**Background**
Operators of rural medical delivery services send small boxes of medicine from a depot to clinics by road. They want a quadcopter delivery drone that carries a box by air and sets it down where nobody is waiting to unload it. They fly and service the aircraft themselves.

**Goals**
- Carry 1.5 kg in a closed box of at least 5 litres.
- Hover for 21 minutes with that load.
- Give full thrust of at least 1.7 times the take-off weight, for gusts.
- Let the parcel go on a radio command. Loss of power must not drop it.
- Let one person attach the parcel without tools while the aircraft stands on the ground.
- Fly and land by itself, with a light that people below can see.

**Constraints**
- 150 aircraft a year, at a middle price.
- Take-off mass 6.5 kg at most.
- At most 1,400 mm across the blade tips. Without its parcel the aircraft must go on a van shelf with 250 mm of height, propellers fitted.
- Landings on level, prepared pads at up to 0.6 m/s. A drifting landing puts 20 N sideways on one foot.
- Outdoor use in dry weather and full sun.
- The operators charge 22.2 V lithium-ion packs with XT90 connectors. A pack must be changed without tools.
- Radio links: 868 MHz for telemetry and 2.4 GHz for the hand controller, with aerials on SMA sockets.
- The maker is a small drone workshop. It has no composite lay-up, and this volume doesn't pay for injection moulds.

# The design

**What the flight asks for**

I plan on 5.8 kg at take-off: about 4.3 kg for the aircraft with its empty box, and 1.5 kg of medicine. Each rotor then lifts 5.84 × 9.81 / 4 = 14.3 N in hover. The hard cases are full thrust at an arm's tip, a landing on one leg, and the 20 N across a foot.

**Design decisions**

1. **Propellers of 18 inches on a 790 mm motor diagonal.**
   - Neighbouring discs clear each other by 559 − 457 = 102 mm, and the tips span 790 + 457 = 1,247 mm.
   - With the same gap, 22 inch propellers would span about 1,490 mm, over the limit. At equal efficiency, 15 inch ones would need 640 × 457 / 381 = 768 W and cut the hover to about 17.5 minutes.
   - The ideal power is 85 W a rotor. At 53 per cent overall efficiency, four need about 640 W.
   - A 12 Ah pack holds 22.2 × 12 = 266 Wh, and 640 W for 0.35 h uses 224 Wh of it.

2. **Direct-drive outrunners of 280 rpm per volt.**
   - Hover takes about 128 W at the shaft at 3,600 rpm, so 128 / 377 = 0.34 N m, against 0.4 rated.
   - Full thrust is 28 N a rotor at 0.7 N m and 21 A. Four motors draw 84 A from a 90 A pack by estimate, through 40 A controllers. A full pack at 25.2 V drives them harder, so before release the current must be measured on one, and the throttle capped to keep it under the motors' rated 4 × 22 = 88 A.
   - Two bearings carry the 5 mm shaft, and a circlip under the lower one takes the thrust.

3. **A metal cross carries the loads, and a formed shell is its skin.**
   - A polycarbonate arm alone, 29 × 17 mm with a 1.5 mm wall, would rise about 15 mm at the motor under 28 N. An aluminium tube of 22 × 14 × 1 mm rises about 1.4 mm over the same 277 mm.
   - At the tie post's holes the tube bears 28 × 268 / 215 = 35 MPa.
   - Each tube is riveted to a 1.5 mm centre plate below, and a 2 mm ring brace is screwed over its root. Their mid-planes lie 16.75 mm apart, so the arm's 8 N m becomes a couple of at most 480 N.
   - A plug inside the tube keeps the motor's screws from crushing it.

4. **The battery hangs under the belly.**
   - The body is 32 mm deep and the pack 60 mm, so a pack inside would need a much deeper shell.
   - Four 78 mm standoffs carry a laminate tray. The pack slides in from the tail, and two straps hold it.
   - The space under the dome stays free for the satellite receiver, which stands on a pedestal, away from the supply leads.

5. **The parcel hangs from one eye on one pin.**
   - Two hanging points would have to let go together. An electromagnet would drop the parcel when power fails.
   - Here 18 N bears across a 4 mm stainless pin, so the servo holds nothing in flight.
   - With friction of 0.45 at eye and guide, drawing the pin takes 2 × 18 × 0.45 = 16 N. The servo stalls at 0.83 N m on a 16 mm lever, or about 52 N.
   - It turns a rock shaft through 57 degrees, and a link draws the pin 15 mm in 0.2 s. The tip then stands 0.7 mm inside the pocket's wall.
   - To load, a button opens the pin for five seconds. The box slides in from the side and is lifted 10 mm.

6. **A folded card box with a wooden lath under its lid.**
   - It holds 184 × 188 × 172 mm, or 5.9 litres.
   - The lath lifts the outer flaps from fold to fold, so that the eye doesn't pull on the middle of the card.

7. **Long legs at the arm tips that fold inward.**
   - The feet stand 553 mm apart, wide of the box. With fixed legs the aircraft would stand 422 mm high on a 250 mm shelf.
   - Each leg turns on a bolt, and a thumb screw locks it upright.
   - The leg is an 8 × 6 mm carbon tube, bought cut to length. Under 20 N at the foot it bears 20 × 282 / 34.4 = 164 MPa where it leaves its ferrule.

8. **The motors' leads run inside the arms.**
   - Motor leads enter through one grommet in skin and tube, and silicone beds them at the tube's root. The ranger's lead is taped under the belly and its arm.
   - The slot stays at 18 × 10 mm, because the 20 N side load twists the tube there with 20 × 0.34 = 6.8 N m.
   - Controller fins hang through the centre plate over vents in the belly.

9. **A ranger and a light look down.** The ranger sits 247 mm from the hook. The box reaches 133 mm from it, which leaves room to swing.

**Making 150 a year**

- *Shells and dome:* vacuum formed, then routed. One tool each is cheap, and asks for 2 degrees of draft on the shells and round edges.
- *Centre plate, brace, clamp plates, ranger bracket, levers and links:* laser cut flat; the bores of levers and links are then drilled in a jig.
- *Arm tubes:* sawn from rectangular tube, milled and drilled.
- *Leg sockets, servo cradle and pin guide:* milled from aluminium, for their close slots and bores.
- *Standoffs, ferrules, pin and shaft:* turned.
- *Front case, lid, beacon, pedestal and dome blocks:* printed in ASA, which stands the sun. Each is shaped to print without supports.
- *Tray and inner plate:* routed laminate.
- *Shelf block:* cut from 50 mm sheet of firm foam. The model leaves it out.
- *Bought:* motors, propellers, leg tubes, controllers, avionics, servo, pack and fasteners. Machine screws that pass polycarbonate or ASA have a nylon patch, because liquid thread lock cracks both.

**Assembly and service**

1. Rivet the tubes to the centre plate, and bond this cross into the lower shell.
2. Bond on the upper shell, with its aerial sockets.
3. Lower in the distribution board and controllers, which are soldered together on the bench.
4. Fit standoffs, motors and beacon, then the brace.
5. Add inner plate, flight controller, receivers and front case.
6. Build the release on the tray, and screw the tray to the standoffs.
7. Fit sockets, ranger, legs and aerials; close the dome; add propellers and pack.

Four screws from below free the dome. The brace and all the electronics under it come out through the 176 mm hatch.

**Check against the brief**

| Target | Verdict |
|---|---|
| 1.5 kg in 5 litres | Volume met: 5.9 litres; the card's hold on the lath at 18 N is to be tested |
| 21 minutes' hover | To be tested; 84 per cent of the pack by estimate |
| Thrust 1.7 times weight | 112 / 57.3 = 1.95 by estimate; to be tested |
| Release on command, safe without power | Met by the layout; friction to be tested |
| Loading by one person, no tools | Met by the layout; whether five seconds are enough is to be tested |
| Flies and lands by itself, visible light | Missed: the arms' own frequency probably lies at hover speed, as the weak spots say; equipment fitted, the rest to be tested |
| 6.5 kg | Met by estimate at 5.8 kg; to be weighed |
| 1,400 mm across | Met: 1,247 mm |
| 250 mm shelf | Met: 422 − 251 + 50 = 221 mm, legs folded, on a 50 mm block of firm foam under the tray. The servo's horn hangs 40 mm below the tray and mustn't carry the aircraft, so the block comes with it, cut out round release and feet |
| 0.6 m/s landing | To be tested; at 0.7 m/s I estimate 1,190 N at an arm's root, and its screws slip at 1,575 N |
| 20 N across a foot | To be tested; about 107 MPa at the lead slot by estimate |
| Dry weather and full sun | ASA outside on dome and case; the polycarbonate shells need a UV-stabilised sheet, which the model doesn't specify yet. Their ageing and the heat inside the dark body are to be tested |
| 22.2 V, XT90, no tools | Met |
| 868 MHz and 2.4 GHz on SMA | Met |
| 150 a year without injection moulds or lay-up | Met |
| Middle price | Not costed; parts, tools and working hours must be added up for 150 a year before release |

**Weak spots**

- The box hangs only 10 mm above the ground, so pads must be level and clear.
- My own goal of 3,750 g for aircraft and empty box is missed by about 590 g, largely because plastic arms need metal tubes.
- The arms' sideways vibration probably lies at 50 to 60 Hz, and hover is at 60 Hz. Propellers are bought balanced, and the first aircraft needs a tap test. This one I can't accept: an arm that shakes at its own frequency can crack and bring the aircraft down. The model below still has the narrow arms. Before release, they must be made wider, tubes, shells and root joints alike, until that frequency stands well above the 60 × √(28 / 14.3) = 84 Hz of full thrust. This costs some mass, and stiffer arms land harder, so the load at their roots must be worked out again.
- Arm roots begin to yield in landings above about 0.7 m/s, so they must be checked after one.

design.py (build123d, millimetres) builds the pieces and their assembly, and ends with product, the parts list, where each made piece names the folder of its shop programs. Its other words: bodies: what moves as one, the first standing still; joins: how the copies of a body hold; joints: a tree, each at 0 in the pose drawn; after: joints that move first; holds_by: the pair that keeps a setting, or hand, or load; lifted: off the floor for this move; loops: pins that close a linkage; followers: pushed along until they touch; order: each copy with the way it comes from, and how far; show: about six seconds of the product at work; comes_out: pulls right out; along: threaded on before the wire is fixed; in_place: wound, tied or threaded where it sits; carries: the load of its use; yearly: how many are made in a year; spec: the ratings, loads, sizes and flows of such a product; drives: what moves each axis; tools: tool points with their payload; balances: it walks, flies, swims or balances; unit: two parts of one bought reducer or screw; harnesses: wires and cables with their ends, holds and runs, cut to length. Part 1 of 3:

FILE: design.py
import functools
import math

from build123d import *


# Airframe. The nose points to -y. Heights of the two shells are measured from their seam.
MOTOR_R = 395
ARMS = (225, 135, 45, 315)  # front right, rear right, rear left, front left
SEAM_Z = 339
BELLY, ARM_UNDER, ARM_TOP, DECK = -13, -7, 10, 19
BODY_HALF, ARM_HALF, ROOT_R, TIP_R = 105, 14.5, 100, 423
SIDE_RUN = BODY_HALF - ARM_HALF * math.sqrt(2) - ROOT_R * math.tan(math.pi / 8)
ROOT_RUN = ROOT_R * math.pi / 4
RAMP = (106, 146)  # along the seam: where the body's depth runs out into the arm's
BELLY_EDGE, ARM_EDGE, DECK_EDGE, TOP_EDGE, TIP_EDGE = 12, 5.5, 2.8, 3.5, 2.7
WALL, DRAFT = 1.5, 2  # the shells are vacuum formed
TIP_WALL, TIP_COVE, DECK_COVE = 1.75, 2.1, 0.5  # the sheet lies thicker in the arms' ends and the deck's edges
STRIP_T, STRIP_ZS, BOND = 1, (-2.5, 4), 0.4  # the strips behind the seam and their bond line
HATCH, HATCH_R = 176, 12  # opening under the dome
TIE_POSTS = [(x, y) for x in (-90, 90) for y in (-90, 90)]
TIE_POST_D, TIE_POST_WALL, TIE_POST_L, TIE_POST_HOLE = 6, 1, 28, 6.2
SKIN_PLAY = 0.6  # on what passes a shell
VENTS, VENT = (62, 68, 74), (44, 3)  # under each speed controller
POWER_HOLE, POWER_SLOT = (0, 24), (21, 34, 7)
SERVO_HOLE, RANGER_HOLE, CASE_HOLE, CASE_HOLE_D = (-46, -12), (46, 12), (0, -88), 9
GROMMET, GROMMET_LIP = (12, 9, 14.5), 1.5  # hole, bore and flange
LEAD_R, LEAD_SLOT, LEAD_DIP = 340, (18, 10, 4.5), 40  # the motor leads enter here, through one grommet in skin and spar
BELLY_Z, FLOOR_Z = SEAM_Z + BELLY, SEAM_Z + BELLY + WALL

# A tube in each arm carries motor and leg. The four are riveted to a centre plate, and a brace is screwed over their roots.
SPAR, SPAR_WALL, SPAR_EDGE, SPAR_ENDS = (22, 14), 1, 2, (92, 418)
SPAR_Z = (ARM_UNDER + ARM_TOP) / 2
SPAR_BEVEL = 35  # the root is sawn aslant, so that the top wall runs on past the first rivet nut
PLUG_L, PLUG_BORE, PLUG_PLAY = 18.5, 12, 0.1  # it ends short of the outer rivet nut's collar
CENTRE, CENTRE_R, CENTRE_T, CENTRE_RIVETS = 192, 6, 1.5, (105, 118)
CENTRE_TOP = SEAM_Z + SPAR_Z - SPAR[1] / 2
CENTRE_Z = CENTRE_TOP - CENTRE_T
BRACE, BRACE_WINDOW, BRACE_T, BRACE_SCREWS = (170, 170, 7), (120, 120, 20), 2, (99, 111)

# Screws and inserts
M3_CLEAR, M4_CLEAR = 3.4, 4.5
INSERT_M3 = (4, 6)  # hole and length
CLINCH_M3, CLINCH_SHANK = (4.2, 6.3, 1.5), 0.9  # self-clinching nut: hole, body and height
BLIND_D, BLIND_HOLE, BLIND_HEAD, BLIND_BULB = 4, 4.1, (8.4, 1.7), 5.8  # blind rivet 4 x 6
WASHER_M3, WASHER_M4 = (3.2, 7, 0.5), (4.3, 9, 0.8)  # ISO 7089
WIDE_WASHER_M4 = (4.3, 12, 1)  # ISO 7093
SUNK_M3 = 6.72  # head of ISO 10642
RIVET_HOLE, RIVET_HEAD, RIVET_L, RIVET_THREAD = 5, (8, 0.8), 8.2, 3.7  # blind rivet nut M3
ROOT_HOLE, ROOT_HEAD, ROOT_L, ROOT_THREAD = 6, (9, 1), 10, 4.5  # blind rivet nut M4, under the brace
BRACE_Z = CENTRE_TOP + SPAR[1] + ROOT_HEAD[1]

# Dome. Poles of its profile: radius across the flats, twentieths of the rim's corners that are left, height above the rim.
DOME_R, DOME_H = 101.5, 58
DOME_POLES = ((DOME_R, 20, 0), (100.5, 10, 24), (100, 1, 56), (66, 1, 56), (24, 0, DOME_H))
DOME_ANGLES = [corner + a for corner in (45, 135, 225, 315) for a in (-45, -34, -24, -16, -10, -5.5, -2.5, 0, 2.5, 5.5, 10, 16, 24, 34)]
DOME_REACH, DOME_CORNER, DOME_INSET = 158, 11, 0.5
DOME_WALL, DOME_BEAD = 1.2, 1  # as the sheet is drawn out
GASKET_T, GASKET_SET, GASKET_INSETS = 3, 2, (1.5, 4.6)
DOME_Z = SEAM_Z + DECK + GASKET_SET
BUTTON_Y, LAMP_Y = -12, 12
BUTTON_HOLE, LAMP_HOLE = 12.2, 6.2
BLOCK_D, BLOCK_SPIGOT, BLOCK_BOND = 14, 8, 0.25  # glued into the dome's corners
BLOCK_FOOT = FLOOR_Z + TIE_POST_L - DOME_Z

# Motors: 12 slots, 14 poles; base 4 x M3 on a 19 mm circle
MOTOR_D, MOTOR_H, MOTOR_FOOT, MOTOR_HUB, MOTOR_PCD = 53, 27, 4, 31, 19
MOTOR_Z = SEAM_Z + ARM_TOP
STATOR_D, STATOR_Z, STATOR_H, SLOTS, POLES, AIR_GAP, MAGNET_T = 46, 8, 10, 12, 14, 0.3, 1.5
TOOTH_W, MAGNET_GAP = 3.6, 2.5
SHAFT_D, BEARING_D, BEARING_W, BEARING_ZS, TUBE_D = 5, 11, 5, (1.8, 15), 14
RING_Z, BELL_Z = 5.5, 21
RELIEF_D, ACCESS_D = 11.2, 6.3  # room for the shaft's end and the screws' heads

# Carbon propellers, 18 x 6.1 inch; hub with a 4 mm bore and 2 x M3 at 12 mm. Rows: radius, chord, thickness.
BLADE = ((6, 17, 4.4), (20, 19, 4.2), (40, 30, 3.5), (60, 39, 3), (80, 43, 2.6), (105, 43, 2.2), (130, 41, 1.9),
         (155, 38, 1.6), (180, 34, 1.4), (200, 29.5, 1.2), (215, 24.5, 1.1), (224, 18, 1), (228.5, 10, 1))
PROP_PITCH, BLADE_LAND, BLADE_AHEAD, BLADE_CAMBER = 155, 0.5, 0.45, 0.03
FOIL = ((0, 0), (0.1, 0.66), (0.33, 1), (0.66, 0.68), (1, 0))  # share of the chord, share of thickness and camber
HUB_D, HUB_H, HUB_BORE, HUB_SCREWS = 24, 6, 4, 12
CLAMP_D, CLAMP_T = 21, 1.5
PROP_ANGLES = (123, 138, 77, 173)

# Legs; they fold inward. Heights of socket and ferrule are measured from the arm's underside.
LEG_R, LEG_D, LEG_WALL, LEG_SEAT = 391, 8, 1, 23
SOCKET_Z = SEAM_Z + ARM_UNDER
SOCKET_W, SOCKET_H, SOCKET_T = 18, 27, 4
SOCKET_OUT, SOCKET_IN, SOCKET_TOE, SOCKET_ROOT = 11, -17.5, -7, 2
SOCKET_STOP, SOCKET_SLOT, SOCKET_CORNER = 6.3, 10.1, 3.2  # the slot's corners stop the leg upright
SOCKET_SLIT = 6.4  # it parts the cheeks at the slot's end, so that the bolt draws them onto the ferrule
SOCKET_BOSS = (7, WALL - RIVET_HEAD[1])  # through the skin, onto each rivet nut's head
LEG_FOLDS = (72, 76, 76, 76)  # until it lies against servo or tray
SOCKET_SCREWS = (-22.5, 17)
SOCKET_RELIEF = (20, 0.5)  # under the motor screws' heads
LEG_BOLT_Z, LEG_LOCK_Z, LEG_HOLE = -11.5, -22, 3.2
LOCK_HEAD, LOCK_L = (12, 2.5), 16  # DIN 653 M3
BOLT_SIDES = (-1, 1, 1, -1)  # the cheek that takes each bolt's head
FERRULE_D, FERRULE_FLATS, FERRULE_NECK, FERRULE_END, FERRULE_TIP, FERRULE_TAPER = 12, 10, -31.5, -50, 9.8, 16
FOOT_D, FOOT_H, FOOT_SOLE = 11.5, 22, 3
LEG_L = SOCKET_Z + FERRULE_END + LEG_SEAT - FOOT_SOLE

# Beacon under the rear right arm
BEACON_R, BEACON_BASE, BEACON_SCREWS = 266, (29, 20, 2.4), 22
BEACON_ROOT, BEACON_WAIST, BEACON_TIP = 9.8, (9, -10), (3.8, -19)  # radius, and height from the arm's underside
LED_D, LED_L, LED_FLANGE, LED_Z, BEACON_HOLE = 5, 8.6, (5.8, 1), -15, 7

# Tray and battery
POSTS = [(x, y) for x in (-56, 56) for y in (-84, 84)]
POST_D, POST_L, POST_TAP, POST_DRILL = 8, 78, 12, 15
POST_TOMMY = 3  # cross hole for the bar that tightens and holds it
TRAY = (138, 194, 3)
TRAY_R = 13
TRAY_TOP = CENTRE_Z - POST_L
TRAY_Z = TRAY_TOP - TRAY[2]
TRAY_HOLE = (-59, -12)  # for the servo lead
BATTERY, BATTERY_Y, BATTERY_EDGE = (100, 170, 60), 7, 4
PACK_CAP = (96, 14, 52)  # over the protection board, at the tail
PACK_END = BATTERY[1] / 2 + PACK_CAP[1]
PACK_SOCKET_X = 28
PAD, PAD_YS = (90, 12, 1.5), (-70, -14, 32, 82)
BATTERY_Z = TRAY_TOP + PAD[2]
STRAP_W, STRAP_T, STRAP_YS, STRAP_XS, STRAP_SLOT = 20, 1.2, (-50, 62), (43, 51.5), (22, 3)

# The front case holds the telemetry radio and the load button; a lid closes it from below.
CASE_W, CASE_H, CASE_DEEP, CASE_Y, CASE_T, CASE_EDGE = 72, 69, 45, -102.5, 1.6, 4
CASE_SCREWS = [(x, -87) for x in (-25, 25)]
LID_T, LID_LIP, LID_PLAY, LID_SCREWS, LID_BOSS, LID_PILOT = 2, 2, 0.25, 63, 7, (2.3, 10)
LID_Z = BELLY_Z - CASE_H
LOAD_BUTTON, LOAD_BUTTON_D = (-11.5, -40), 8  # in the case's left side

# The ranger stands beside the rear left arm, out of the swinging parcel's reach.
RANGER, RANGER_Y, RANGER_SCREWS, RANGER_WINDOW = (42, 13, 20), -22.5, 34, (24, 9)
BRACKET, BRACKET_Y = (44, 37, 1.5), -12.5

# Parcel release: the servo's horn turns a rock shaft through a parallelogram, and a link on the shaft's far end draws the pin out of the parcel's hanger
HOOK_X, HOOK_Y, PIN_Z = 12, 16, 228
SERVO_X, SERVO_Y, SERVO_Z = -33, -63, 236.5
SERVO_CASE, SERVO_DOWN, SERVO_UP, SERVO_NOSE = (40.4, 20), 26.7, 10, 10.1  # standard servo
SERVO_EARS, EAR_T, SPLINE_D, SPLINE_TOP, SPLINE_H, SPLINE_TEETH = (49.5, 10), 2.5, 5.9, 15.4, 3.4, 25
SERVO_MID = SERVO_CASE[0] / 2 - SERVO_NOSE
HORN_HUB, HORN_FACE, HORN_T, HORN_W, HORN_FLOOR, HORN_HOLES = 13, 18, 3, 7, 2, (16, 22)  # standard 25-tooth horn
CRANK_R, CRANK_SHUT, CRANK_SWING = HORN_HOLES[0], 12, 57  # shut, horn and levers point aft of plumb
ROCKER, ROCKER_D, ROCKER_PLAY, ROCKER_FLOAT = (-24, 7), 5, 0.05, 0.2  # the shaft's y and z from the servo's axis
LEVER_W, LEVER_T, CROSS_PIN = 9, 4, (1.5, 8)
CIRCLIP, CIRCLIP_GROOVE = (4, 9, 0.7), 0.8  # DIN 6799
LINK_L, LINK_W, LINK_T, LINK_EYE = 25, 8, 1.5, 4.1
PIVOT_D, PIVOT_L = 4, 2  # shoulder of the pivot screws
PIN_D, PIN_L, PIN_NECK, PIN_STEM, PIN_FLAT, PIN_TAIL, PIN_PLAY = 4, 86, 32, 6, 2, 5, 0.06
PIN_POINT = (0.8, 3)  # tip and length
LEVER_XS = (HORN_FACE - HORN_T - PIVOT_L - LEVER_T, HOOK_X - PIN_FLAT - SERVO_X)  # from the servo's ears, as the cradle's sizes are
CRADLE_YS, CRADLE_H, CRADLE_BASE, CRADLE_POST, CRADLE_GAP = (-30, 40), 24, 4, 6, 41
CRADLE_FOOT, CRADLE_BAR, CRADLE_LUG, CRADLE_COVE = 19, (-15, -2), 4, 4.5
CRADLE_SCREWS = [(13, -8.5), (13, 34), (40, -8.5)]
LUG_X = LEVER_XS[1] + LEVER_T + ROCKER_FLOAT
CIRCLIP_X = LUG_X + CRADLE_LUG + ROCKER_FLOAT
ROCKER_ENDS = (-CRADLE_POST, 54)
GUIDE_W, GUIDE_YS, GUIDE_UNDER, GUIDE_SCREWS = 10, (-69, 13), 8, (-65, 7.5)
GUIDE_GAP, GUIDE_BACK, GUIDE_STEADY = (-61, -18), 5, 6.2  # a lug in front of the gap steadies the pin's stem
GUIDE_CHEEKS, GUIDE_SHOULDER, GUIDE_POCKET, GUIDE_FUNNEL = (30, 16, 5), 11, (20, 6), 4
GUIDE_TAP, GUIDE_DRILL = 6.5, 9
LINK_X = HOOK_X - PIN_FLAT - PIVOT_L / 2
COUPLER_X = SERVO_X + HORN_FACE - HORN_T - PIVOT_L / 2

# Parcel
BOX, BOX_Z, BOX_TURN = (187, 191, 186), 10, -28
CARD_T, FACING_T, FACING_MARGIN, FLAP_GAP = 1.5, 0.5, 2.5, 1
FACING_LAP, FACING_GLUE = (5, 35), 0.1  # the facing's ends, from its rear left corner
TAPE, TAPE_Y = (48, 70, 0.1), 55
EYE_D, EYE_WIRE, EYE_SHANK, HANGER_HOLE_D = 12, 3, 30, 20
EYE_R = EYE_D / 2 + EYE_WIRE
HANGER_Z = PIN_Z + (PIN_D - PIN_PLAY - EYE_D) / 2
LATH, LATH_TOP = (180, 30, 8), BOX[2] - CARD_T  # it lies between the flaps, and lifts the outer ones from fold to fold
TEE_HOLE, TEE_FLANGE = 5.3, (15, 1.1)  # tee nut M4 x 8
INNER_FLAPS = LATH_TOP - LATH[2] - 1.5

# Electronics
BOARD, BOARD_R, BOARD_T, BOARD_HOLES, BOARD_POST = 72, 3, 1.6, 45, 8
BOARD_Z = CENTRE_Z + BOARD_POST
ESC, ESC_Y = (55, 25, 12), 68
ESC_BASE, ESC_SCREWS, ESC_FINS, ESC_WINDOW = (68, 25, 3), 61, (49, 1.5, 5), (52, 21, 1.5)  # its fins hang through the centre plate, over the belly's vents
PACK_PADS, ESC_PADS, ESC_SIGNAL = (0, 15), (-31, 27.5), (-30, 11)
PACK_PITCH, PACK_DRILL, ESC_PITCH, ESC_DRILL = 8, 3.6, 6, 2.1  # holes for the supply wires
PHASE_AMPS, SUPPLY_AMPS, PACK_AMPS, SERVO_AMPS = 12, 11, 45, 1.7  # at the motors' rated torque on a low pack; the servo stalled
POWER_PLUG, PWM_PLUG, SERVO_PLUG = (-9, 30), (30, 9), (-31, -13.5)
SPACER_L, SPACER_THREAD = 20, 8
PLATE, PLATE_T, PLATE_R = 126, 1.5, 14
PLATE_Z = BOARD_Z + BOARD_T + SPACER_L
PLATE_TOP = PLATE_Z + PLATE_T
PLATE_SLOT, PLATE_SLOTS = (24, 14), [(-10, 42, 0), (10, -42, 0), (40, 10, 90), (-32, -8, 90)]
DAMPER, DAMPER_GRID = (10, 10, 4), (26, 40)
PILOT = (38, 54, 16)
PILOT_Z = PLATE_TOP + DAMPER[2]
PILOT_PORTS = {"power": (-9, 27, 90, 5), "gps": (8, 27, 90, 6), "pwm": (19, 10, 0, 6), "switch": (19, -12, 0, 4),
               "ranger": (19, -1.5, 0, 4), "load": (13, -27, 270, 2), "telemetry": (4, -27, 270, 4), "control": (-19, 10, 180, 3),
               "beacon": (-19, -5, 180, 2)}  # x, y, facing, pins
PORT_Z = 5
GPS_AT, GPS = (44, 44), (34, 11)
PEDESTAL_H, PEDESTAL_WALL = 28, 1  # lifts the compass away from the supply leads
GPS_Z = PLATE_TOP + PEDESTAL_H
RADIO_AT, RADIO = (6, CASE_Y, LID_Z + LID_T), (38, 26, 10)
RECEIVER_AT, RECEIVER = (-45, 43, PLATE_TOP), (18, 28, 9)

# Aerials on the right side; SMA sockets, 1/4-36
AERIAL_YS, AERIAL_Z, SMA_D, SMA_HOLE = (-34, -14), 10, 6.35, 6.5
AERIAL_STEM, AERIAL_ELBOW, AERIAL_D, AERIAL_L, AERIAL_DROOP = 31, 40, 7.5, 52, 8

MIN = (Align.CENTER, Align.CENTER, Align.MIN)
MAX = (Align.CENTER, Align.CENTER, Align.MAX)


def sin(degrees):
    return math.sin(math.radians(degrees))


def cos(degrees):
    return math.cos(math.radians(degrees))


def tan(degrees):
    return math.tan(math.radians(degrees))


def grid(x, y):
    return [(i * x / 2, j * y / 2) for i in (-1, 1) for j in (-1, 1)]


def turned(*points):
    """A body of revolution about z, from its (radius, z) corners."""
    with BuildPart(mode=Mode.PRIVATE) as body:
        with BuildSketch(Plane.XZ):
            Polygon(*points, align=None)
        revolve(axis=Axis.Z)
    return body.part


def rod(d, z0, z1):
    return turned((0, z0), (d / 2, z0), (d / 2, z1), (0, z1))


def on_arm(arm, radius, z=0):
    return Rot(0, 0, arm) * Pos(radius, 0, z)


# Airframe


def plan(inset, reach):
    """The frame seen from above, inset from its seam, with the arms cut off at reach."""
    side, half = BODY_HALF - inset, ARM_HALF - inset
    corner, end = Vector(side - half / cos(45), side), Vector(reach, half).rotate(Axis.Z, 45)
    quarter = [end, corner, Vector(-corner.X, corner.Y), Vector(-end.X, end.Y)]
    with BuildSketch(mode=Mode.PRIVATE) as outline:
        Polygon(*[p.rotate(Axis.Z, 90 * k) for k in range(4) for p in quarter], align=None)
        fillet([v for v in outline.vertices() if Vector(v).length < reach], ROOT_R + inset)
    return outline.sketch


def blend(run, start, end, near, far):
    t = min(max((run - start) / (end - start), 0), 1)
    return near + (far - near) * t * t * (3 - 2 * t)


def flank(run, side, wall, past):
    """The frame's flank, run mm along the seam from the middle of the tail: a drafted wall and its round edge."""
    deep, slim, body_edge, arm_edge = (DECK, ARM_TOP, DECK_EDGE, TOP_EDGE) if side > 0 else (-BELLY, -ARM_UNDER, BELLY_EDGE, ARM_EDGE)
    hand, run = math.copysign(1, run), abs(run)
    angle, beyond = 45 * min(max(run - SIDE_RUN, 0) / ROOT_RUN, 1), max(run - SIDE_RUN - ROOT_RUN, 0) * cos(45)
    at = Vector(hand * (min(run, SIDE_RUN) + ROOT_R * sin(angle) + beyond), BODY_HALF + ROOT_R * (1 - cos(angle)) + beyond)
    out = Vector(-hand * sin(angle), cos(angle))
    cove = DECK_COVE if wall and side > 0 else 0
    edge, crown = blend(run, SIDE_RUN, RAMP[1], body_edge, arm_edge) - wall + cove, blend(run, *RAMP, deep, slim) - wall
    centre = Vector(-wall - edge / cos(DRAFT) - (crown - edge) * tan(DRAFT), crown - edge)
    points = [Vector(past * tan(DRAFT) - wall, -past), *(centre + Vector(cos(a), sin(a)) * edge for a in (DRAFT, 45, 90))]
    return [at + out * p.X + Vector(0, 0, side * p.Y) for p in points]


@functools.cache
def hull(side, wall, past):
    """The frame's body above (1) or below (-1) the seam, drawn on past it; with a wall, the room inside it."""
    def section(run):
        points = flank(run, side, wall, past)
        return [Edge.make_line(*points[:2]), Edge.make_three_point_arc(*points[1:])]

    def strip(start, end, count):
        return Shell.make_loft([Wire(section(start + (end - start) * k / count)) for k in range(count + 1)], ruled=count == 1)

    def border(shell, start, end, k):
        ends = [flank(run, side, wall, past)[k] for run in (start, end)]
        return min(shell.edges(), key=lambda e: sum(min((Vector(v) - p).length for v in e.vertices()) for p in ends))

    def across(run, k):
        point = flank(run, side, wall, past)[k]
        return Edge.make_line(point, (point.Y, point.X, point.Z))

    def four(shapes):
        return [s.rotate(Axis.Z, 90 * k) for k in range(4) for s in shapes]

    def both(shapes):
        return [*shapes, *(s.mirror(Plane((0, 0, 0), z_dir=(1, -1, 0))) for s in shapes)]

    tip_wall, tip_edge = (TIP_WALL, TIP_COVE) if wall else (0, TIP_EDGE)
    spans = [(-SIDE_RUN, SIDE_RUN, 1), (SIDE_RUN, RAMP[0], 6), (*RAMP, 8), (RAMP[1], TIP_R, 1)]  # side, root, ramp, arm
    strips = [strip(*span) for span in spans]
    rim, crown = ([border(s, *span[:2], k) for s, span in zip(strips, spans)] for k in (0, 3))
    ramp = Face.make_surface_from_curves(*both([crown[2]]))
    arm = Face(Wire([*both([crown[3]]), across(RAMP[1], 3), across(TIP_R, 3)]))
    end = Face(Wire([*both(section(TIP_R)), across(TIP_R, 0), across(TIP_R, 3)]))
    middle = Face(Wire(four([crown[0], *both([crown[1]]), across(RAMP[0], 3)])))
    mouth = Face(Wire(four([rim[0], *both(rim[1:]), across(TIP_R, 0)])))
    with BuildPart(mode=Mode.PRIVATE) as body:
        add(Solid(Shell([middle, mouth, *four([*strips[0].faces(), *both([f for s in strips[1:] for f in s.faces()]), ramp, arm, end])])))
        with BuildSketch(Plane.XY.offset(-side * 8)):
            Rectangle(*[2 * (TIP_R - tip_wall + 8 * tan(DRAFT))] * 2, rotation=45)
        extrude(amount=side * 30, taper=DRAFT, mode=Mode.INTERSECT)  # the arms' flat ends
        fillet([e for e in body.edges() if e.center().length > MOTOR_R and max(side * v.Z for v in e.vertices()) > 0.1], tip_edge)
    return body.part


def arm_screws():
    """Radii of the screws that hold a socket, and the beacon or bracket, to the spar."""
    return [LEG_R + x for x in SOCKET_SCREWS], [BEACON_R + s * BEACON_SCREWS / 2 for s in (-1, 1)]


def belly_openings():
    sockets, fittings = arm_screws()
    with BuildSketch(mode=Mode.PRIVATE) as openings:
        with Locations(*TIE_POSTS, *CASE_SCREWS):
            Circle(M3_CLEAR / 2)
        with Locations(*POSTS):
            Circle((POST_D + SKIN_PLAY) / 2)
        with PolarLocations(MOTOR_R, 4, 45), Locations(*motor_holes()):
            Circle(ACCESS_D / 2)
        with Locations(*[on_arm(arm, r) for arm in ARMS for r in sockets], *[on_arm(arm, r) for arm in ARMS[1:3] for r in fittings]):
            Circle((RIVET_HEAD[0] + SKIN_PLAY) / 2)
        with Locations(on_arm(ARMS[1], BEACON_R)):
            Circle(BEACON_HOLE / 2)
        with Locations(POWER_HOLE):
            RectangleRounded(*POWER_SLOT)
        with Locations(SERVO_HOLE, RANGER_HOLE):
            Circle(GROMMET[0] / 2)
        with Locations(CASE_HOLE):
            Circle(CASE_HOLE_D / 2)
        with PolarLocations(0, 4), Locations(*[(0, y) for y in VENTS]):
            SlotOverall(*VENT)
    return openings.sketch


def make_lower_shell():
    with BuildPart() as shell:
        add(hull(-1, 0, 0))
        add(hull(-1, WALL, 1), mode=Mode.SUBTRACT)
        extrude(belly_openings(), BELLY - 1, mode=Mode.SUBTRACT)
    return shell.part


def deck_openings():
    with BuildSketch(mode=Mode.PRIVATE) as openings:
        RectangleRounded(HATCH, HATCH, HATCH_R)
        with Locations(*TIE_POSTS):
            Circle((BLOCK_SPIGOT + SKIN_PLAY) / 2)
        with PolarLocations(MOTOR_R, 4, 45):
            Circle(RELIEF_D / 2)
            with Locations(*motor_holes()):
                Circle((M3_CLEAR + SKIN_PLAY) / 2)
        with PolarLocations(LEAD_R, 4, 45):
            RectangleRounded(LEAD_SLOT[0] + SKIN_PLAY, LEAD_SLOT[1] + SKIN_PLAY, LEAD_SLOT[2] + SKIN_PLAY / 2)
    return openings.sketch


def aerial_seats():
    """Square to the upper shell's right wall, with z pointing out."""
    return [Pos(AERIAL_Z * tan(DRAFT) - BODY_HALF, y, AERIAL_Z) * Rot(0, DRAFT - 90, 0) for y in AERIAL_YS]


def make_upper_shell():
    with BuildPart() as shell:
        add(hull(1, 0, 0))
        add(hull(1, WALL, 1), mode=Mode.SUBTRACT)
        extrude(deck_openings(), DECK + 1, mode=Mode.SUBTRACT)
        add([at * rod(SMA_HOLE, -2 * WALL, WALL) for at in aerial_seats()], mode=Mode.SUBTRACT)
    return shell.part


def make_seam_strip():
    """It lies behind the seam of the tail, from one arm to the next."""
    inset = WALL + BOND
    with BuildPart() as strip:
        with BuildSketch(Plane.YZ.offset(SIDE_RUN)) as section, Locations((BODY_HALF - inset - STRIP_T / 2, sum(STRIP_ZS) / 2)):
            Rectangle(STRIP_T, STRIP_ZS[1] - STRIP_ZS[0])
        revolve(axis=Axis((SIDE_RUN, BODY_HALF + ROOT_R, 0), (0, 0, 1)), revolution_arc=45)
        extrude(section.sketch, -SIDE_RUN)
        mirror(about=Plane.YZ)
    return strip.part


def motor_holes():
    return [on_arm(45 + 90 * k, MOTOR_PCD / 2) for k in range(4)]


def spar_holes():
    """(x, y, diameter) of the holes through the top wall, through the bottom wall, and through both."""
    top = [(r, 0, ROOT_HOLE) for r in BRACE_SCREWS]
    bottom = [*((r, 0, BLIND_HOLE) for r in CENTRE_RIVETS), (BEACON_R, 0, BEACON_HOLE), *((r, 0, RIVET_HOLE) for radii in arm_screws() for r in radii)]
    both = [(math.hypot(*TIE_POSTS[0]), 0, TIE_POST_HOLE), *((MOTOR_R + at.position.X, at.position.Y, M3_CLEAR) for at in motor_holes())]
    return top, bottom, both


def make_arm_spar():
    """x is the radius from the aircraft's middle."""
    with BuildPart() as spar:
        with BuildSketch(Plane.YZ):
            RectangleRounded(*SPAR, SPAR_EDGE)
            RectangleRounded(*[size - 2 * SPAR_WALL for size in SPAR], SPAR_EDGE - SPAR_WALL, mode=Mode.SUBTRACT)
        extrude(amount=SPAR_ENDS[1])
        split(bisect_by=Plane((SPAR_ENDS[0], 0, 0), z_dir=(cos(SPAR_BEVEL), 0, sin(SPAR_BEVEL))))
        with BuildSketch(), Locations((LEAD_R, 0)):
            RectangleRounded(*LEAD_SLOT)
        extrude(amount=SPAR[1], mode=Mode.SUBTRACT)
        for holes, span in zip(spar_holes(), ((0, SPAR[1]), (-SPAR[1], 0), (-SPAR[1], SPAR[1]))):
            add([Pos(x, y) * rod(d, *span) for x, y, d in holes], mode=Mode.SUBTRACT)
    return spar.part


def plug_section():
    return RectangleRounded(*[size - 2 * SPAR_WALL - PLUG_PLAY for size in SPAR], SPAR_EDGE - SPAR_WALL, mode=Mode.PRIVATE)


def make_spar_plug():
    with BuildPart() as plug:  # it keeps the motor's screws from crushing the tube
        with BuildSketch(Plane.YZ):
            add(plug_section())
        extrude(amount=PLUG_L / 2, both=True)
        Hole(PLUG_BORE / 2)
        with Locations(*motor_holes()):
            Hole(M3_CLEAR / 2)
    return plug.part


def controller_screws():
    return [Rot(0, 0, arm - 45) * Pos(s * ESC_SCREWS / 2, ESC_Y) for arm in ARMS for s in (-1, 1)]


def make_centre_plate():
    with BuildPart() as plate:  # it also spreads the speed controllers' heat
        with BuildSketch():
            RectangleRounded(CENTRE, CENTRE, CENTRE_R)
            with Locations(*[on_arm(arm, r) for arm in ARMS for r in CENTRE_RIVETS]):
                Circle(BLIND_HOLE / 2, mode=Mode.SUBTRACT)
            with Locations(*TIE_POSTS):
                Circle(TIE_POST_HOLE / 2, mode=Mode.SUBTRACT)
            with Locations(*POSTS):
                Circle(M4_CLEAR / 2, mode=Mode.SUBTRACT)
            with Locations(*controller_screws(), *grid(BOARD_HOLES, BOARD_HOLES), *CASE_SCREWS):
                Circle(CLINCH_M3[0] / 2, mode=Mode.SUBTRACT)
            with PolarLocations(0, 4), Locations((0, ESC_Y)):
                RectangleRounded(*ESC_WINDOW, mode=Mode.SUBTRACT)
            with Locations(POWER_HOLE):  # the leads' openings stand back from the belly's grommets
                RectangleRounded(POWER_SLOT[0] + 4, POWER_SLOT[1] + 4, POWER_SLOT[2] + 2, mode=Mode.SUBTRACT)
            with Locations(SERVO_HOLE, RANGER_HOLE):
                Circle(GROMMET[0] / 2 + 2, mode=Mode.SUBTRACT)
            with Locations((CASE_HOLE[0], -CENTRE / 2)):
                SlotOverall(CENTRE + 2 * CASE_HOLE[1] + CASE_HOLE_D + 2, CASE_HOLE_D + 7, rotation=90, mode=Mode.SUBTRACT)
        extrude(amount=CENTRE_T)
    return plate.part


def make_spar_brace():
    with BuildPart() as brace:  # it comes out through the hatch
        with BuildSketch():
            RectangleRounded(*BRACE)
            RectangleRounded(*BRACE_WINDOW, mode=Mode.SUBTRACT)
            with Locations(*[on_arm(arm, r) for arm in ARMS for r in BRACE_SCREWS]):
                Circle(M4_CLEAR / 2, mode=Mode.SUBTRACT)
        extrude(amount=BRACE_T)
    return brace.part


def make_tie_post():
    return make_ring(TIE_POST_D - 2 * TIE_POST_WALL, TIE_POST_D, TIE_POST_L)  # it sets the gasket's squeeze


def dome_outline(inset):
    with BuildSketch(mode=Mode.PRIVATE) as outline:
        add(plan(inset, TIP_R))
        Circle(DOME_REACH - inset, mode=Mode.INTERSECT)
        fillet([v for v in outline.vertices() if Vector(v).length > DOME_REACH - inset - 0.1], DOME_CORNER - inset)
    return outline.sketch


@functools.cache
def dome_rings():
    """Points round the dome at 17 heights, from its four-cornered rim to a round crown."""
    rim, profile = dome_outline(BODY_HALF - DOME_R).wire(), Edge.make_bezier(*DOME_POLES)
    corners = [rim.distance_to_with_closest_points(Edge.make_line((0, 0), Vector(cos(a), sin(a)) * MOTOR_R))[1].length - DOME_R for a in DOME_ANGLES]
    return [[Vector(cos(a), sin(a)) * (radius + corner * share / 20) + Vector(0, 0, max(z, 0.3)) for a, corner in zip(DOME_ANGLES, corners)]
            for radius, share, z in (profile @ (k / 16) for k in range(17))]


def dome_section(ring):
    return Wire([Edge.make_spline(ring, periodic=True, parameters=[*DOME_ANGLES, 360])])


@functools.cache
def dome_body():
    return Solid.make_loft([dome_section(ring) for ring in dome_rings()])


def dome_lining(ring, wall, drop=None):
    """The level section that lies one wall inside the dome's skin, drop below a ring."""
    skin = dome_body().faces().filter_by(GeomType.BSPLINE)[0]
    normals, outward = [skin.normal_at(p) for p in ring], [Vector(cos(a), sin(a)) for a in DOME_ANGLES]
    drop = drop or wall * normals[0].Z
    return dome_section([p - out * (wall - drop * n.Z) / n.dot(out) - Vector(0, 0, drop) for p, n, out in zip(ring, normals, outward)])


@functools.cache
def dome_room():
    rim, *rings = dome_rings()
    return Solid.make_loft([dome_lining(rim, DOME_WALL, 0.4), *(dome_lining(ring, DOME_WALL) for ring in rings)])


@functools.cache
def dome_skin():
    with BuildPart(mode=Mode.PRIVATE) as skin:
        add(dome_body())
        extrude(dome_outline(DOME_INSET), DOME_BEAD)
    return skin.part


def make_dome():
    mouth = [dome_lining(dome_rings()[0], wall, drop) for wall, drop in ((0.45, 0.5), (DOME_WALL + 0.3, -1.6))]
    with BuildPart() as dome:
        add(dome_skin())
        add(dome_room(), mode=Mode.SUBTRACT)
        add(Solid.make_loft(mouth, ruled=True), mode=Mode.SUBTRACT)  # where the sheet turns out into the rim
        add([Pos(0, y) * rod(d, DOME_H - 3, DOME_H + 1) for y, d in ((BUTTON_Y, BUTTON_HOLE), (LAMP_Y, LAMP_HOLE))], mode=Mode.SUBTRACT)
    return dome.part


def make_dome_block():
    """Its top fits the dome's rear left corner; its spigot locates the dome in the deck, and stands on a tie post."""
    r, spigot, top = BLOCK_D / 2, BLOCK_SPIGOT / 2, 2
    with BuildPart() as block:
        add(rod(BLOCK_D, top, DOME_H))
        add(Pos(*TIE_POSTS[0], -BLOCK_BOND) * dome_room(), mode=Mode.INTERSECT)
        add(turned((0, BLOCK_FOOT), (spigot - 0.5, BLOCK_FOOT), (spigot, BLOCK_FOOT + 0.5), (spigot, top + spigot - r), (r, top), (0, top)))
        add(rod(INSERT_M3[0], BLOCK_FOOT, BLOCK_FOOT + INSERT_M3[1] + 2), mode=Mode.SUBTRACT)
    return block.part


def make_dome_gasket():
    with BuildPart() as gasket:
        extrude(dome_outline(GASKET_INSETS[0]) - dome_outline(GASKET_INSETS[1]), GASKET_T)
    return gasket.part


# Motors. The leads leave toward -x.


def make_motor_base():
    with BuildPart() as base:
        with BuildSketch():
            Circle(MOTOR_HUB / 2)
            Rectangle(MOTOR_D - 4, 9)
            Rectangle(4, MOTOR_D - 3)
        extrude(amount=MOTOR_FOOT)
        add(turned((MOTOR_D / 2 - 2, 0), (MOTOR_D / 2 - 1.2, 0), (MOTOR_D / 2, 2), (MOTOR_D / 2, MOTOR_FOOT + 0.7), (MOTOR_D / 2 - 2, MOTOR_FOOT + 0.7)))
        add(rod(TUBE_D + 1.5, 0, STATOR_Z))
        add(rod(TUBE_D, 0, BEARING_ZS[1] + BEARING_W))
        add([rod(BEARING_D, 0, BEARING_ZS[0] + BEARING_W), rod(BEARING_D, BEARING_ZS[1], MOTOR_H)], mode=Mode.SUBTRACT)
        add(rod(BEARING_D - 1.4, 0, MOTOR_H), mode=Mode.SUBTRACT)
        add([at * rod(3, 0, MOTOR_FOOT) for at in motor_holes()], mode=Mode.SUBTRACT)
    return base.part


def make_motor_stator():
    with BuildPart() as stator:
        with BuildSketch(Plane.XY.offset(STATOR_Z)):
            Circle(STATOR_D / 2)
            Circle(STATOR_D / 2 - 1.2, mode=Mode.SUBTRACT)
            with PolarLocations(STATOR_D / 2, SLOTS, 180 / SLOTS):
                Rectangle(4, 2, mode=Mode.SUBTRACT)
            Circle(11)
            with PolarLocations(16, SLOTS):
                Rectangle(12.4, TOOTH_W)
            Circle(TUBE_D / 2, mode=Mode.SUBTRACT)
        extrude(amount=STATOR_H)
    return stator.part


def make_motor_windings():
    with BuildPart() as windings:
        with BuildSketch(*[Plane(Rot(0, 0, k * 360 / SLOTS) * Plane.YZ.offset(12.8).location) for k in range(SLOTS)]):
            with Locations((0, STATOR_Z + STATOR_H / 2)):
                RectangleRounded(6.6, STATOR_H + 5, 2.4)
                Rectangle(TOOTH_W, STATOR_H, mode=Mode.SUBTRACT)
        extrude(amount=8.6)
        add(turned((16.5, STATOR_Z - 3.4), (20.5, STATOR_Z - 3.4), (20.5, STATOR_Z - 2), (16.5, STATOR_Z - 2)))  # links from coil to coil
    return windings.part


def make_motor_sleeve():
    with BuildPart() as sleeve:
        with BuildSketch(Plane.YZ.offset(-MOTOR_D / 2)):
            with Locations((0, 3)):
                SlotOverall(10.5, 4.6)
        extrude(amount=-11)
    return sleeve.part


def make_motor_magnet_ring():
    inside = STATOR_D / 2 + AIR_GAP
    with BuildPart() as ring:
        with BuildSketch(Plane.XY.offset(STATOR_Z - 0.5)):
            Circle(inside + MAGNET_T)
            Circle(inside, mode=Mode.SUBTRACT)
            with PolarLocations(inside, POLES):
                Rectangle(3 * MAGNET_T, MAGNET_GAP, mode=Mode.SUBTRACT)
        extrude(amount=STATOR_H + 1)
        add(turned((inside + MAGNET_T, RING_Z), (MOTOR_D / 2, RING_Z), (MOTOR_D / 2, BELL_Z), (inside + MAGNET_T, BELL_Z)))
    return ring.part


def make_motor_bell():
    rim, seat = MOTOR_D / 2, BEARING_ZS[1] + BEARING_W
    with BuildPart() as bell:
        add(turned((SHAFT_D / 2, seat), (3.3, seat), (3.3, BELL_Z), (10, BELL_Z), (13, MOTOR_H - 3), (rim - 2, MOTOR_H - 4), (rim - 2, BELL_Z), (rim, BELL_Z),
                   (rim, MOTOR_H - 3), (rim - 1, MOTOR_H - 2), (HUB_D / 2, MOTOR_H - 1), (HUB_D / 2 - 1, MOTOR_H), (SHAFT_D / 2, MOTOR_H)))
        with BuildSketch(Plane.XY.offset(BELL_Z + 1)) as vents:
            Circle(rim + 1)
            Circle(13.5, mode=Mode.SUBTRACT)
            with PolarLocations(rim / 2 + 2, 8, 22.5):
                Rectangle(rim, 4.5, mode=Mode.SUBTRACT)
            fillet([v for v in vents.vertices() if Vector(v).length < 15], 1.5)
        extrude(amount=6, mode=Mode.SUBTRACT)
        add([Pos(s * HUB_SCREWS / 2, 0) * rod(3, BELL_Z, MOTOR_H) for s in (-1, 1)], mode=Mode.SUBTRACT)
    return bell.part


def make_motor_shaft():
    r, groove, top = SHAFT_D / 2, BEARING_ZS[0], MOTOR_H + HUB_H + CLAMP_T
    with BuildPart() as shaft:
        add(turned((0, 0.2), (r, 0.2), (r, groove - 0.75), (2, groove - 0.75), (2, groove), (r, groove), (r, MOTOR_H - 0.2), (HUB_BORE / 2, MOTOR_H - 0.2),
                   (HUB_BORE / 2, top), (HUB_BORE / 2 - 0.5, top + 0.5), (0, top + 0.5)))
    return shaft.part


def make_ring(bore, outside, height):
    with BuildPart() as ring:
        with BuildSketch():
            Circle(outside / 2)
            Circle(bore / 2, mode=Mode.SUBTRACT)
        extrude(amount=height)
    return ring.part


def make_circlip():
    with BuildPart() as clip:
        add(make_ring(*CIRCLIP))
        with Locations((3, 0)):
            Box(6, 3.3, 2, mode=Mode.SUBTRACT)
    return clip.part


def chord_line(radius, chord, hand):
    """Leading and trailing edge of the blade along +x. The twist grows out of the hub, then follows the pitch."""
    slope = min(PROP_PITCH / (2 * math.pi * radius), blend(radius, BLADE[0][0], 48, 0, 0.37))
    return [Vector(radius, hand * y, HUB_H / 2 - 0.5 + y * slope) for y in (BLADE_AHEAD * chord, (BLADE_AHEAD - 1) * chord)]


def camber_line(radius, chord, hand):
    lead, trail = chord_line(radius, chord, hand)
    rise = chord * blend(radius, BLADE[0][0], 60, 0, BLADE_CAMBER)
    return [lead + (trail - lead) * along + Vector(0, 0, rise * full) for along, full in FOIL]


def make_propeller(hand=1):
    """hand 1 turns anticlockwise seen from above, -1 clockwise."""
    sections = []
    for radius, chord, thickness in BLADE:
        line = list(zip(camber_line(radius, chord, hand), FOIL))
        back, face = ([at + Vector(0, 0, math.copysign(BLADE_LAND / 2, share) + share * full * (thickness - BLADE_LAND)) for at, (_, full) in line] for share in (0.7, -0.3))
        curves = [Edge.make_spline(points, parameters=[0, 1, 2, 3, 4]) for points in (back, face[::-1])]
        sections.append(Wire([curves[0], Edge.make_line(back[-1], face[-1]), curves[1], Edge.make_line(face[0], back[0])]))
    with BuildPart() as propeller:
        add(turned((0, 0), (HUB_D / 2 - 0.3, 0), (HUB_D / 2, 0.3), (HUB_D / 2, HUB_H / 2 + 0.3), (HUB_D / 2 - 0.2, HUB_H), (0, HUB_H)))
        with PolarLocations(0, 2):
            add(Solid.make_loft(sections))
        add([Pos(s * HUB_SCREWS / 2, 0) * rod(M3_CLEAR, 0, HUB_H) for s in (-1, 1)], mode=Mode.SUBTRACT)
        add(rod(HUB_BORE + 0.04, 0, HUB_H), mode=Mode.SUBTRACT)
    return propeller.part


def make_clamp_plate():
    with BuildPart() as plate:
        with BuildSketch():
            Circle(CLAMP_D / 2)
            Circle(HUB_BORE / 2 + 0.15, mode=Mode.SUBTRACT)
            with PolarLocations(HUB_SCREWS / 2, 2):
                Circle(M3_CLEAR / 2, mode=Mode.SUBTRACT)
        extrude(amount=CLAMP_T)
    return plate.part


# Legs. +x points out along the arm.


def socket_outline():
    with BuildSketch(mode=Mode.PRIVATE) as outline, Locations((sum(SOCKET_SCREWS) / 2, 0)):
        RectangleRounded(SOCKET_SCREWS[1] - SOCKET_SCREWS[0] + 10, SOCKET_W, 5)
    return outline.sketch


def socket_slot():
    with BuildSketch(mode=Mode.PRIVATE) as slot, Locations((SOCKET_STOP, 0)):
        RectangleRounded(SOCKET_STOP - SOCKET_IN + SOCKET_SLOT, SOCKET_SLOT, SOCKET_CORNER, align=(Align.MAX, Align.CENTER))
        SlotOverall(2 * (SOCKET_SCREWS[1] - SOCKET_STOP), SOCKET_SLIT)
    return slot.sketch


def make_leg_socket():
    with BuildPart() as socket:
        extrude(socket_outline(), -SOCKET_H)
        with BuildSketch(Plane.XZ) as flanks:
            for root, toe, beyond in ((SOCKET_IN, SOCKET_TOE, -2 * SOCKET_W), (SOCKET_OUT, SOCKET_OUT, 2 * SOCKET_W)):
                corners = [(root, -SOCKET_T), (toe, -SOCKET_H), (beyond, -SOCKET_H), (beyond, -SOCKET_T)]
                Polygon(*(corners if beyond > 0 else corners[::-1]), align=None)
            fillet(flanks.vertices().sort_by_distance((0, 0, 0))[:2], SOCKET_ROOT)
        extrude(amount=SOCKET_W, both=True, mode=Mode.SUBTRACT)
        extrude(Pos(0, 0, -SOCKET_T) * socket_slot(), -SOCKET_H, mode=Mode.SUBTRACT)
        with Locations(*[(x, 0) for x in SOCKET_SCREWS]):
            Cylinder(SOCKET_BOSS[0] / 2, SOCKET_BOSS[1], align=MIN)
        with Locations((MOTOR_R - LEG_R, 0, -SOCKET_RELIEF[1])):
            Box(SOCKET_RELIEF[0], SOCKET_W, SOCKET_T, align=MIN, mode=Mode.SUBTRACT)
        with Locations(*[(x, 0) for x in SOCKET_SCREWS]):
            Hole(M3_CLEAR / 2)
        add([cross_hole(z, LEG_HOLE) for z in (LEG_BOLT_Z, LEG_LOCK_Z)], mode=Mode.SUBTRACT)
    return socket.part


def cross_hole(z, d):
    return Pos(0, 0, z) * Rot(90, 0, 0) * rod(d, -SOCKET_W, SOCKET_W)


def make_leg_ferrule():
    r, bore = FERRULE_D / 2, (LEG_D + 0.1) / 2
    with BuildPart() as ferrule:
        with BuildSketch(Plane.XZ):
            with BuildLine():
                Polyline((r, LEG_BOLT_Z), (r, FERRULE_END + FERRULE_TAPER), (FERRULE_TIP / 2, FERRULE_END), (bore + 0.3, FERRULE_END), (bore, FERRULE_END + 0.3),
                         (bore, FERRULE_END + LEG_SEAT), (0, FERRULE_END + LEG_SEAT + bore * tan(20)), (0, LEG_BOLT_Z + r))
                CenterArc((0, LEG_BOLT_Z), r, 0, 90)  # the ball end swings clear of the socket
            make_face()
        revolve(axis=Axis.Z)
        with Locations(*[(0, s * (FERRULE_FLATS / 2 + 2), FERRULE_NECK) for s in (-1, 1)]):
            Box(FERRULE_D, 4, -FERRULE_NECK, align=MIN, mode=Mode.SUBTRACT)
        add([cross_hole(LEG_BOLT_Z, LEG_HOLE), cross_hole(LEG_LOCK_Z, 3)], mode=Mode.SUBTRACT)
    return ferrule.part


def make_leg():
    return make_ring(LEG_D - 2 * LEG_WALL, LEG_D, LEG_L)


def make_foot():
    with BuildPart() as foot:
        add(turned((0, 0), (FOOT_D / 2 - 0.25, 0), (FOOT_D / 2, FOOT_H), (LEG_D / 2 + 0.5, FOOT_H), (LEG_D / 2 - 0.15, FOOT_H - 1), (LEG_D / 2 - 0.32, FOOT_SOLE), (0, FOOT_SOLE)))
        fillet(foot.edges().filter_by(GeomType.CIRCLE).sort_by(Axis.Z)[0], 2.5)
    return foot.part


def make_beacon_housing():
    root, seat, bore, neck = (BEACON_ROOT, -BEACON_BASE[2]), LED_Z - LED_FLANGE[1], LED_D / 2 + 0.1, LED_FLANGE[0] / 2 + 0.2
    with BuildPart() as housing:
        with BuildSketch(Plane.XZ):
            with BuildLine():
                Polyline(BEACON_TIP, (0, BEACON_TIP[1]), (0, root[1]), root)
                side = Line(root, BEACON_WAIST)
                TangentArc(BEACON_WAIST, BEACON_TIP, tangent=side % 1)
            make_face()
        revolve(axis=Axis.Z)
        with PolarLocations(BEACON_SCREWS / 2, 2):
            Hole(ACCESS_D / 2)  # room for the screws' heads
        with BuildSketch():
            SlotOverall(*BEACON_BASE[:2])
            with PolarLocations(BEACON_SCREWS / 2, 2):
                Circle(M3_CLEAR / 2, mode=Mode.SUBTRACT)
        extrude(amount=-BEACON_BASE[2])
        add(turned((0, 0), (2 * neck, 0), (neck, LED_Z), (neck, seat + 0.2), (bore, seat - 0.3), (bore, BEACON_TIP[1]), (0, BEACON_TIP[1])), mode=Mode.SUBTRACT)
    return housing.part


def make_beacon_lamp():
    with BuildPart() as lamp:
        add([rod(LED_FLANGE[0], 0, LED_FLANGE[1]), rod(LED_D, 0, LED_L)])
        fillet(lamp.edges().filter_by(GeomType.CIRCLE).sort_by(Axis.Z)[-1], LED_D / 2 - 0.15)
        with GridLocations(2.5, 0, 2, 1):
            Box(0.5, 0.5, 4, align=MAX)
    return lamp.part

def make_ranger_bracket():
    with BuildPart() as bracket:
        with BuildSketch():
            with Locations((0, BRACKET_Y)):
                RectangleRounded(*BRACKET[:2], 4)
            with GridLocations(BEACON_SCREWS, 0, 2, 1):
                Circle(M3_CLEAR / 2, mode=Mode.SUBTRACT)
            with Locations((0, RANGER_Y)):
                SlotOverall(*RANGER_WINDOW, mode=Mode.SUBTRACT)
                with GridLocations(RANGER_SCREWS, 0, 2, 1):
                    Circle(M3_CLEAR / 2, mode=Mode.SUBTRACT)
        extrude(amount=BRACKET[2])
    return bracket.part


# Tray, battery and front case


def make_standoff():
    bore = turned((0, 0), (2.3, 0), (2, 0.3), (2, POST_TAP), (1.65, POST_TAP), (1.65, POST_DRILL), (0, POST_DRILL + 1.65 * tan(31)))  # M4
    with BuildPart() as post:
        Cylinder(POST_D / 2, POST_L, align=MIN)
        chamfer(post.edges().filter_by(GeomType.CIRCLE), 0.3)
        add([bore, Pos(0, 0, POST_L) * Rot(180, 0, 0) * bore], mode=Mode.SUBTRACT)
        with Locations((0, 0, POST_L / 2)):
            Cylinder(POST_TOMMY / 2, 2 * POST_D, rotation=(90, 0, 0), mode=Mode.SUBTRACT)
    return post.part


def tray_screws():
    return [(SERVO_X + x, SERVO_Y + y) for x, y in CRADLE_SCREWS] + [(HOOK_X, HOOK_Y + y) for y in GUIDE_SCREWS]


def make_tray():
    with BuildPart() as tray:
        with BuildSketch():
            RectangleRounded(*TRAY[:2], TRAY_R)
            with Locations(*POSTS):
                Circle(M4_CLEAR / 2, mode=Mode.SUBTRACT)
            with Locations(TRAY_HOLE):
                Circle(GROMMET[0] / 2, mode=Mode.SUBTRACT)
            with Locations(*[(s * x, y) for s in (-1, 1) for x in STRAP_XS for y in STRAP_YS]):
                SlotCenterToCenter(*STRAP_SLOT, rotation=90, mode=Mode.SUBTRACT)
        extrude(amount=TRAY[2])
        with Locations(*[(*p, TRAY[2]) for p in tray_screws()]):
            CounterSinkHole(M3_CLEAR / 2, SUNK_M3 / 2, counter_sink_angle=90)  # no head stands under the pack
    return tray.part


def make_pad(size):
    with BuildPart() as pad:
        with BuildSketch():
            RectangleRounded(*size[:2], 2)
        extrude(amount=size[2])
    return pad.part


def make_battery_pad():
    return make_pad(PAD)


def make_damper():
    return make_pad(DAMPER)


def make_battery():
    with BuildPart() as pack:
        Box(*BATTERY, align=MIN)
        fillet(pack.edges(), BATTERY_EDGE)
        with BuildSketch(Plane.XZ.offset(-PACK_END)), Locations((0, BATTERY[2] / 2)):
            RectangleRounded(PACK_CAP[0], PACK_CAP[2], BATTERY_EDGE)
        extrude(amount=PACK_CAP[1] + BATTERY_EDGE)
        fillet(pack.edges().group_by(Axis.Y)[-1], BATTERY_EDGE / 2)
        with BuildSketch(Plane.XZ.offset(-PACK_END)):
            with Locations((PACK_SOCKET_X, BATTERY[2] / 2)):
                RectangleRounded(21.4, 10.4, 0.5)  # XT90 socket
            with Locations((-PACK_SOCKET_X, BATTERY[2] / 2)):
                Rectangle(20, 6)  # JST XH balance socket
        extrude(amount=10.2, mode=Mode.SUBTRACT)
        with BuildSketch(Plane.XZ.offset(0.5 - PACK_END)), Locations((PACK_SOCKET_X, BATTERY[2] / 2)), GridLocations(11, 0, 2, 1):
            Circle(2.25)  # the XT90's contacts
        extrude(amount=10)
    return pack.part


def make_battery_strap():
    side, top, web = BATTERY[0] / 2, BATTERY_Z + BATTERY[2] - TRAY_Z, STRAP_XS[0] + STRAP_SLOT[1] / 2
    with BuildPart() as strap:  # round the pack, down the outer slots, up the inner ones
        with BuildSketch(Plane.XZ):
            for t, mode in ((STRAP_T, Mode.ADD), (0, Mode.SUBTRACT)):
                half = [(web - t, TRAY[2] + STRAP_T - t), (web - t, -t), (side + t, -t), (side + t, top + t)]
                loop = Polygon(*half, *[(-x, z) for x, z in half[::-1]], align=None, mode=Mode.PRIVATE).face()
                add(loop.fillet_2d(BATTERY_EDGE + t, loop.vertices().group_by(Axis.Y)[-1]), mode=mode)
        extrude(amount=STRAP_W / 2, both=True)
        with BuildSketch(Plane.YZ.offset(side + STRAP_T)):
            with Locations((0, top / 2)):
                RectangleRounded(STRAP_W + 5, 12, 2)  # buckle
        extrude(amount=2.5)
    return strap.part


def case_room(inset):
    """The inside of the case, seen from below, with a screw boss on each side wall."""
    with BuildSketch(mode=Mode.PRIVATE) as room:
        RectangleRounded(CASE_W - 2 * (CASE_T + inset), CASE_DEEP - 2 * (CASE_T + inset), CASE_EDGE - CASE_T - inset)
        with GridLocations(LID_SCREWS + LID_BOSS, 0, 2, 1):
            SlotCenterToCenter(LID_BOSS, LID_BOSS + 2 * inset, mode=Mode.SUBTRACT)
    return room.sketch


def make_front_case():
    """The roof's outside lies on z = 0."""
    mouth = LID_T - CASE_H
    with BuildPart() as case:
        with BuildSketch():
            RectangleRounded(CASE_W, CASE_DEEP, CASE_EDGE)
        extrude(amount=mouth)
        chamfer(case.edges().group_by(Axis.Z)[-1], 0.5)
        extrude(Pos(0, 0, -CASE_T) * case_room(0), mouth, mode=Mode.SUBTRACT)
        with Locations((0, -CASE_Y)):
            with Locations(*CASE_SCREWS):
                Hole(M3_CLEAR / 2, CASE_T)
            with Locations(CASE_HOLE):
                Hole(CASE_HOLE_D / 2, CASE_T)
        add([Pos(s * LID_SCREWS / 2, 0, mouth) * rod(LID_PILOT[0], 0, LID_PILOT[1]) for s in (-1, 1)], mode=Mode.SUBTRACT)
        with Locations(Plane.YZ.offset(CASE_W / 2)), Locations(LOAD_BUTTON):
            Hole(LOAD_BUTTON_D / 2 + 0.15, CASE_T)
    return case.part


def make_case_lid():
    with BuildPart() as lid:
        with BuildSketch():
            RectangleRounded(CASE_W, CASE_DEEP, CASE_EDGE)
        extrude(amount=LID_T)
        chamfer(lid.edges().group_by(Axis.Z)[0], 1)
        extrude(Pos(0, 0, LID_T) * (case_room(LID_PLAY) - case_room(LID_PLAY + CASE_T)), LID_LIP)
        with GridLocations(LID_SCREWS, 0, 2, 1):
            Hole(M3_CLEAR / 2)
    return lid.part


# Parcel release


def ear_holes():
    return [(SERVO_MID + y, z) for y, z in grid(*SERVO_EARS)]


def horn_pivot(turn=0):
    """y and z of the horn's pivot, turn degrees from shut."""
    return SERVO_Y + CRANK_R * sin(CRANK_SHUT - turn), SERVO_Z - CRANK_R * cos(CRANK_SHUT - turn)


def lever_pivot(turn=0):
    return tuple(a + b for a, b in zip(horn_pivot(turn), ROCKER))


def pin_pivot(turn=0):
    y, z = lever_pivot(turn)
    return y + math.sqrt(LINK_L ** 2 - (z - PIN_Z) ** 2), PIN_Z


def between(x, start, end):
    """The place of a link whose middle plane lies at x."""
    return Plane((x - LINK_T / 2, *start), x_dir=Vector(0, *end) - Vector(0, *start), z_dir=(1, 0, 0)).location


def cradle_outline():
    (front, back), (near, far), end = CRADLE_YS, CRADLE_BAR, LUG_X + CRADLE_LUG
    coves = [(0, near), (LUG_X, near), (CRADLE_FOOT, far)]
    with BuildSketch(mode=Mode.PRIVATE) as outline:
        Polygon((-CRADLE_POST, front), (0, front), *coves[:2], (LUG_X, front), (end, front), (end, far), coves[2], (CRADLE_FOOT, back), (-CRADLE_POST, back), align=None)
        fillet([outline.vertices().sort_by_distance(corner)[0] for corner in coves], CRADLE_COVE)
    return outline.sketch


def make_servo_cradle():
    """The servo's axis is x, and its ears lie on x = 0. The front post and a lug carry the rock shaft."""
    top = TRAY_Z - SERVO_Z
    with BuildPart() as cradle:
        extrude(Pos(0, 0, top) * cradle_outline(), -CRADLE_H)
        with BuildSketch(Plane.XY.offset(top - CRADLE_BASE)):
            with Locations((LUG_X / 2, 0)):
                Rectangle(LUG_X, 2 * CRADLE_YS[1])
            with Locations((0, SERVO_MID)):
                Rectangle(2 * CRADLE_POST, CRADLE_GAP)
        extrude(amount=-CRADLE_H, mode=Mode.SUBTRACT)
        with Locations((LUG_X, 0)):
            Box(2 * CRADLE_LUG, 2 * CRADLE_YS[1], CRADLE_H, align=MAX, mode=Mode.SUBTRACT)
        with BuildSketch(Plane.YZ), Locations(*ear_holes()):
            Circle(1.5)
        extrude(amount=-CRADLE_POST, mode=Mode.SUBTRACT)
        with Locations(Plane.YZ.offset(LUG_X + CRADLE_LUG)):
            with Locations(ROCKER):
                CounterSinkHole(ROCKER_D / 2, ROCKER_D / 2 + 0.4, counter_sink_angle=90)
            with Locations(ear_holes()[1]):
                Hole(ROCKER_D / 2, CRADLE_LUG)  # the key's way to the servo's screw
        add([Pos(*p) * rod(3, top - CRADLE_BASE, top) for p in CRADLE_SCREWS], mode=Mode.SUBTRACT)
    return cradle.part


def guide_outline():
    with BuildSketch(mode=Mode.PRIVATE) as outline:
        with Locations((0, sum(GUIDE_YS) / 2)):
            Rectangle(GUIDE_W, GUIDE_YS[1] - GUIDE_YS[0])
        RectangleRounded(*GUIDE_CHEEKS)
        fillet(outline.vertices().sort_by_distance((0, 0, 0))[:4], 4.5)
    return outline.sketch


def make_pin_guide():
    """The pin's axis is y. The eye of a standing box slides in along the groove from +x; lifted to the pocket's roof, it is centred on the pin."""
    top = TRAY_Z - PIN_Z
    with BuildPart() as guide:
        extrude(Pos(0, 0, -GUIDE_UNDER) * guide_outline(), top + GUIDE_UNDER)
        with Locations(*[(s * (GUIDE_W + GUIDE_CHEEKS[0]) / 2, 0, GUIDE_SHOULDER) for s in (-1, 1)]):
            Box(GUIDE_CHEEKS[0], 2 * GUIDE_CHEEKS[0], top, align=MIN, mode=Mode.SUBTRACT)
        with BuildSketch(Plane.XY.offset(-GUIDE_UNDER)):
            SlotOverall(*GUIDE_POCKET)
        extrude(amount=GUIDE_UNDER + EYE_R, mode=Mode.SUBTRACT)
        with BuildSketch(Plane.XY.offset(-GUIDE_UNDER)), Locations((GUIDE_POCKET[0] / 2, 0)):
            SlotOverall(2 * (GUIDE_POCKET[0] + GUIDE_FUNNEL), GUIDE_POCKET[1] + 2 * GUIDE_FUNNEL)
        extrude(amount=GUIDE_FUNNEL, taper=45, mode=Mode.SUBTRACT)
        with Locations((0, sum(GUIDE_GAP) / 2, top - GUIDE_BACK)):
            Box(GUIDE_W, GUIDE_GAP[1] - GUIDE_GAP[0], top + GUIDE_UNDER, align=MAX, mode=Mode.SUBTRACT)
        with Locations(Plane.XZ.offset(-GUIDE_YS[0])):
            Hole(PIN_D / 2)
            CounterSinkHole(GUIDE_STEADY / 2, GUIDE_STEADY / 2 + 0.4, GUIDE_GAP[0] - GUIDE_YS[0], 90)
        bore = turned((0, 0), (1.5, 0), (1.5, -GUIDE_TAP), (1.25, -GUIDE_TAP), (1.25, -GUIDE_DRILL), (0, -GUIDE_DRILL - 1.25 * tan(20)))
        add([Pos(0, y, top) * bore for y in GUIDE_SCREWS], mode=Mode.SUBTRACT)
    return guide.part


def make_release_pin():
    """The axis is z, and the link's pivot is at the origin."""
    r, stem, shoulder = (PIN_D - PIN_PLAY) / 2, PIN_STEM / 2, PIN_L - PIN_NECK
    with BuildPart() as pin:
        add(turned((0, -PIN_TAIL), (stem - 0.3, -PIN_TAIL), (stem, 0.3 - PIN_TAIL), (stem, shoulder - 0.3), (stem - 0.3, shoulder), (r, shoulder),
                   (r, PIN_L - PIN_POINT[1]), (PIN_POINT[0] / 2, PIN_L), (0, PIN_L)))
        with Locations((PIN_FLAT + 1, 0)):
            Box(2, PIN_STEM, 2 * PIN_TAIL, mode=Mode.SUBTRACT)
        Cylinder(1.5, 2 * PIN_STEM, rotation=(0, 90, 0), mode=Mode.SUBTRACT)
    return pin.part


def spline(d):
    """The servo's 25-tooth output spline."""
    with BuildSketch(mode=Mode.PRIVATE) as teeth:
        Polygon(*[Vector(d / 2 - 0.25 * (k % 2), 0).rotate(Axis.Z, 180 * k / SPLINE_TEETH) for k in range(2 * SPLINE_TEETH)], align=None)
    return teeth.sketch
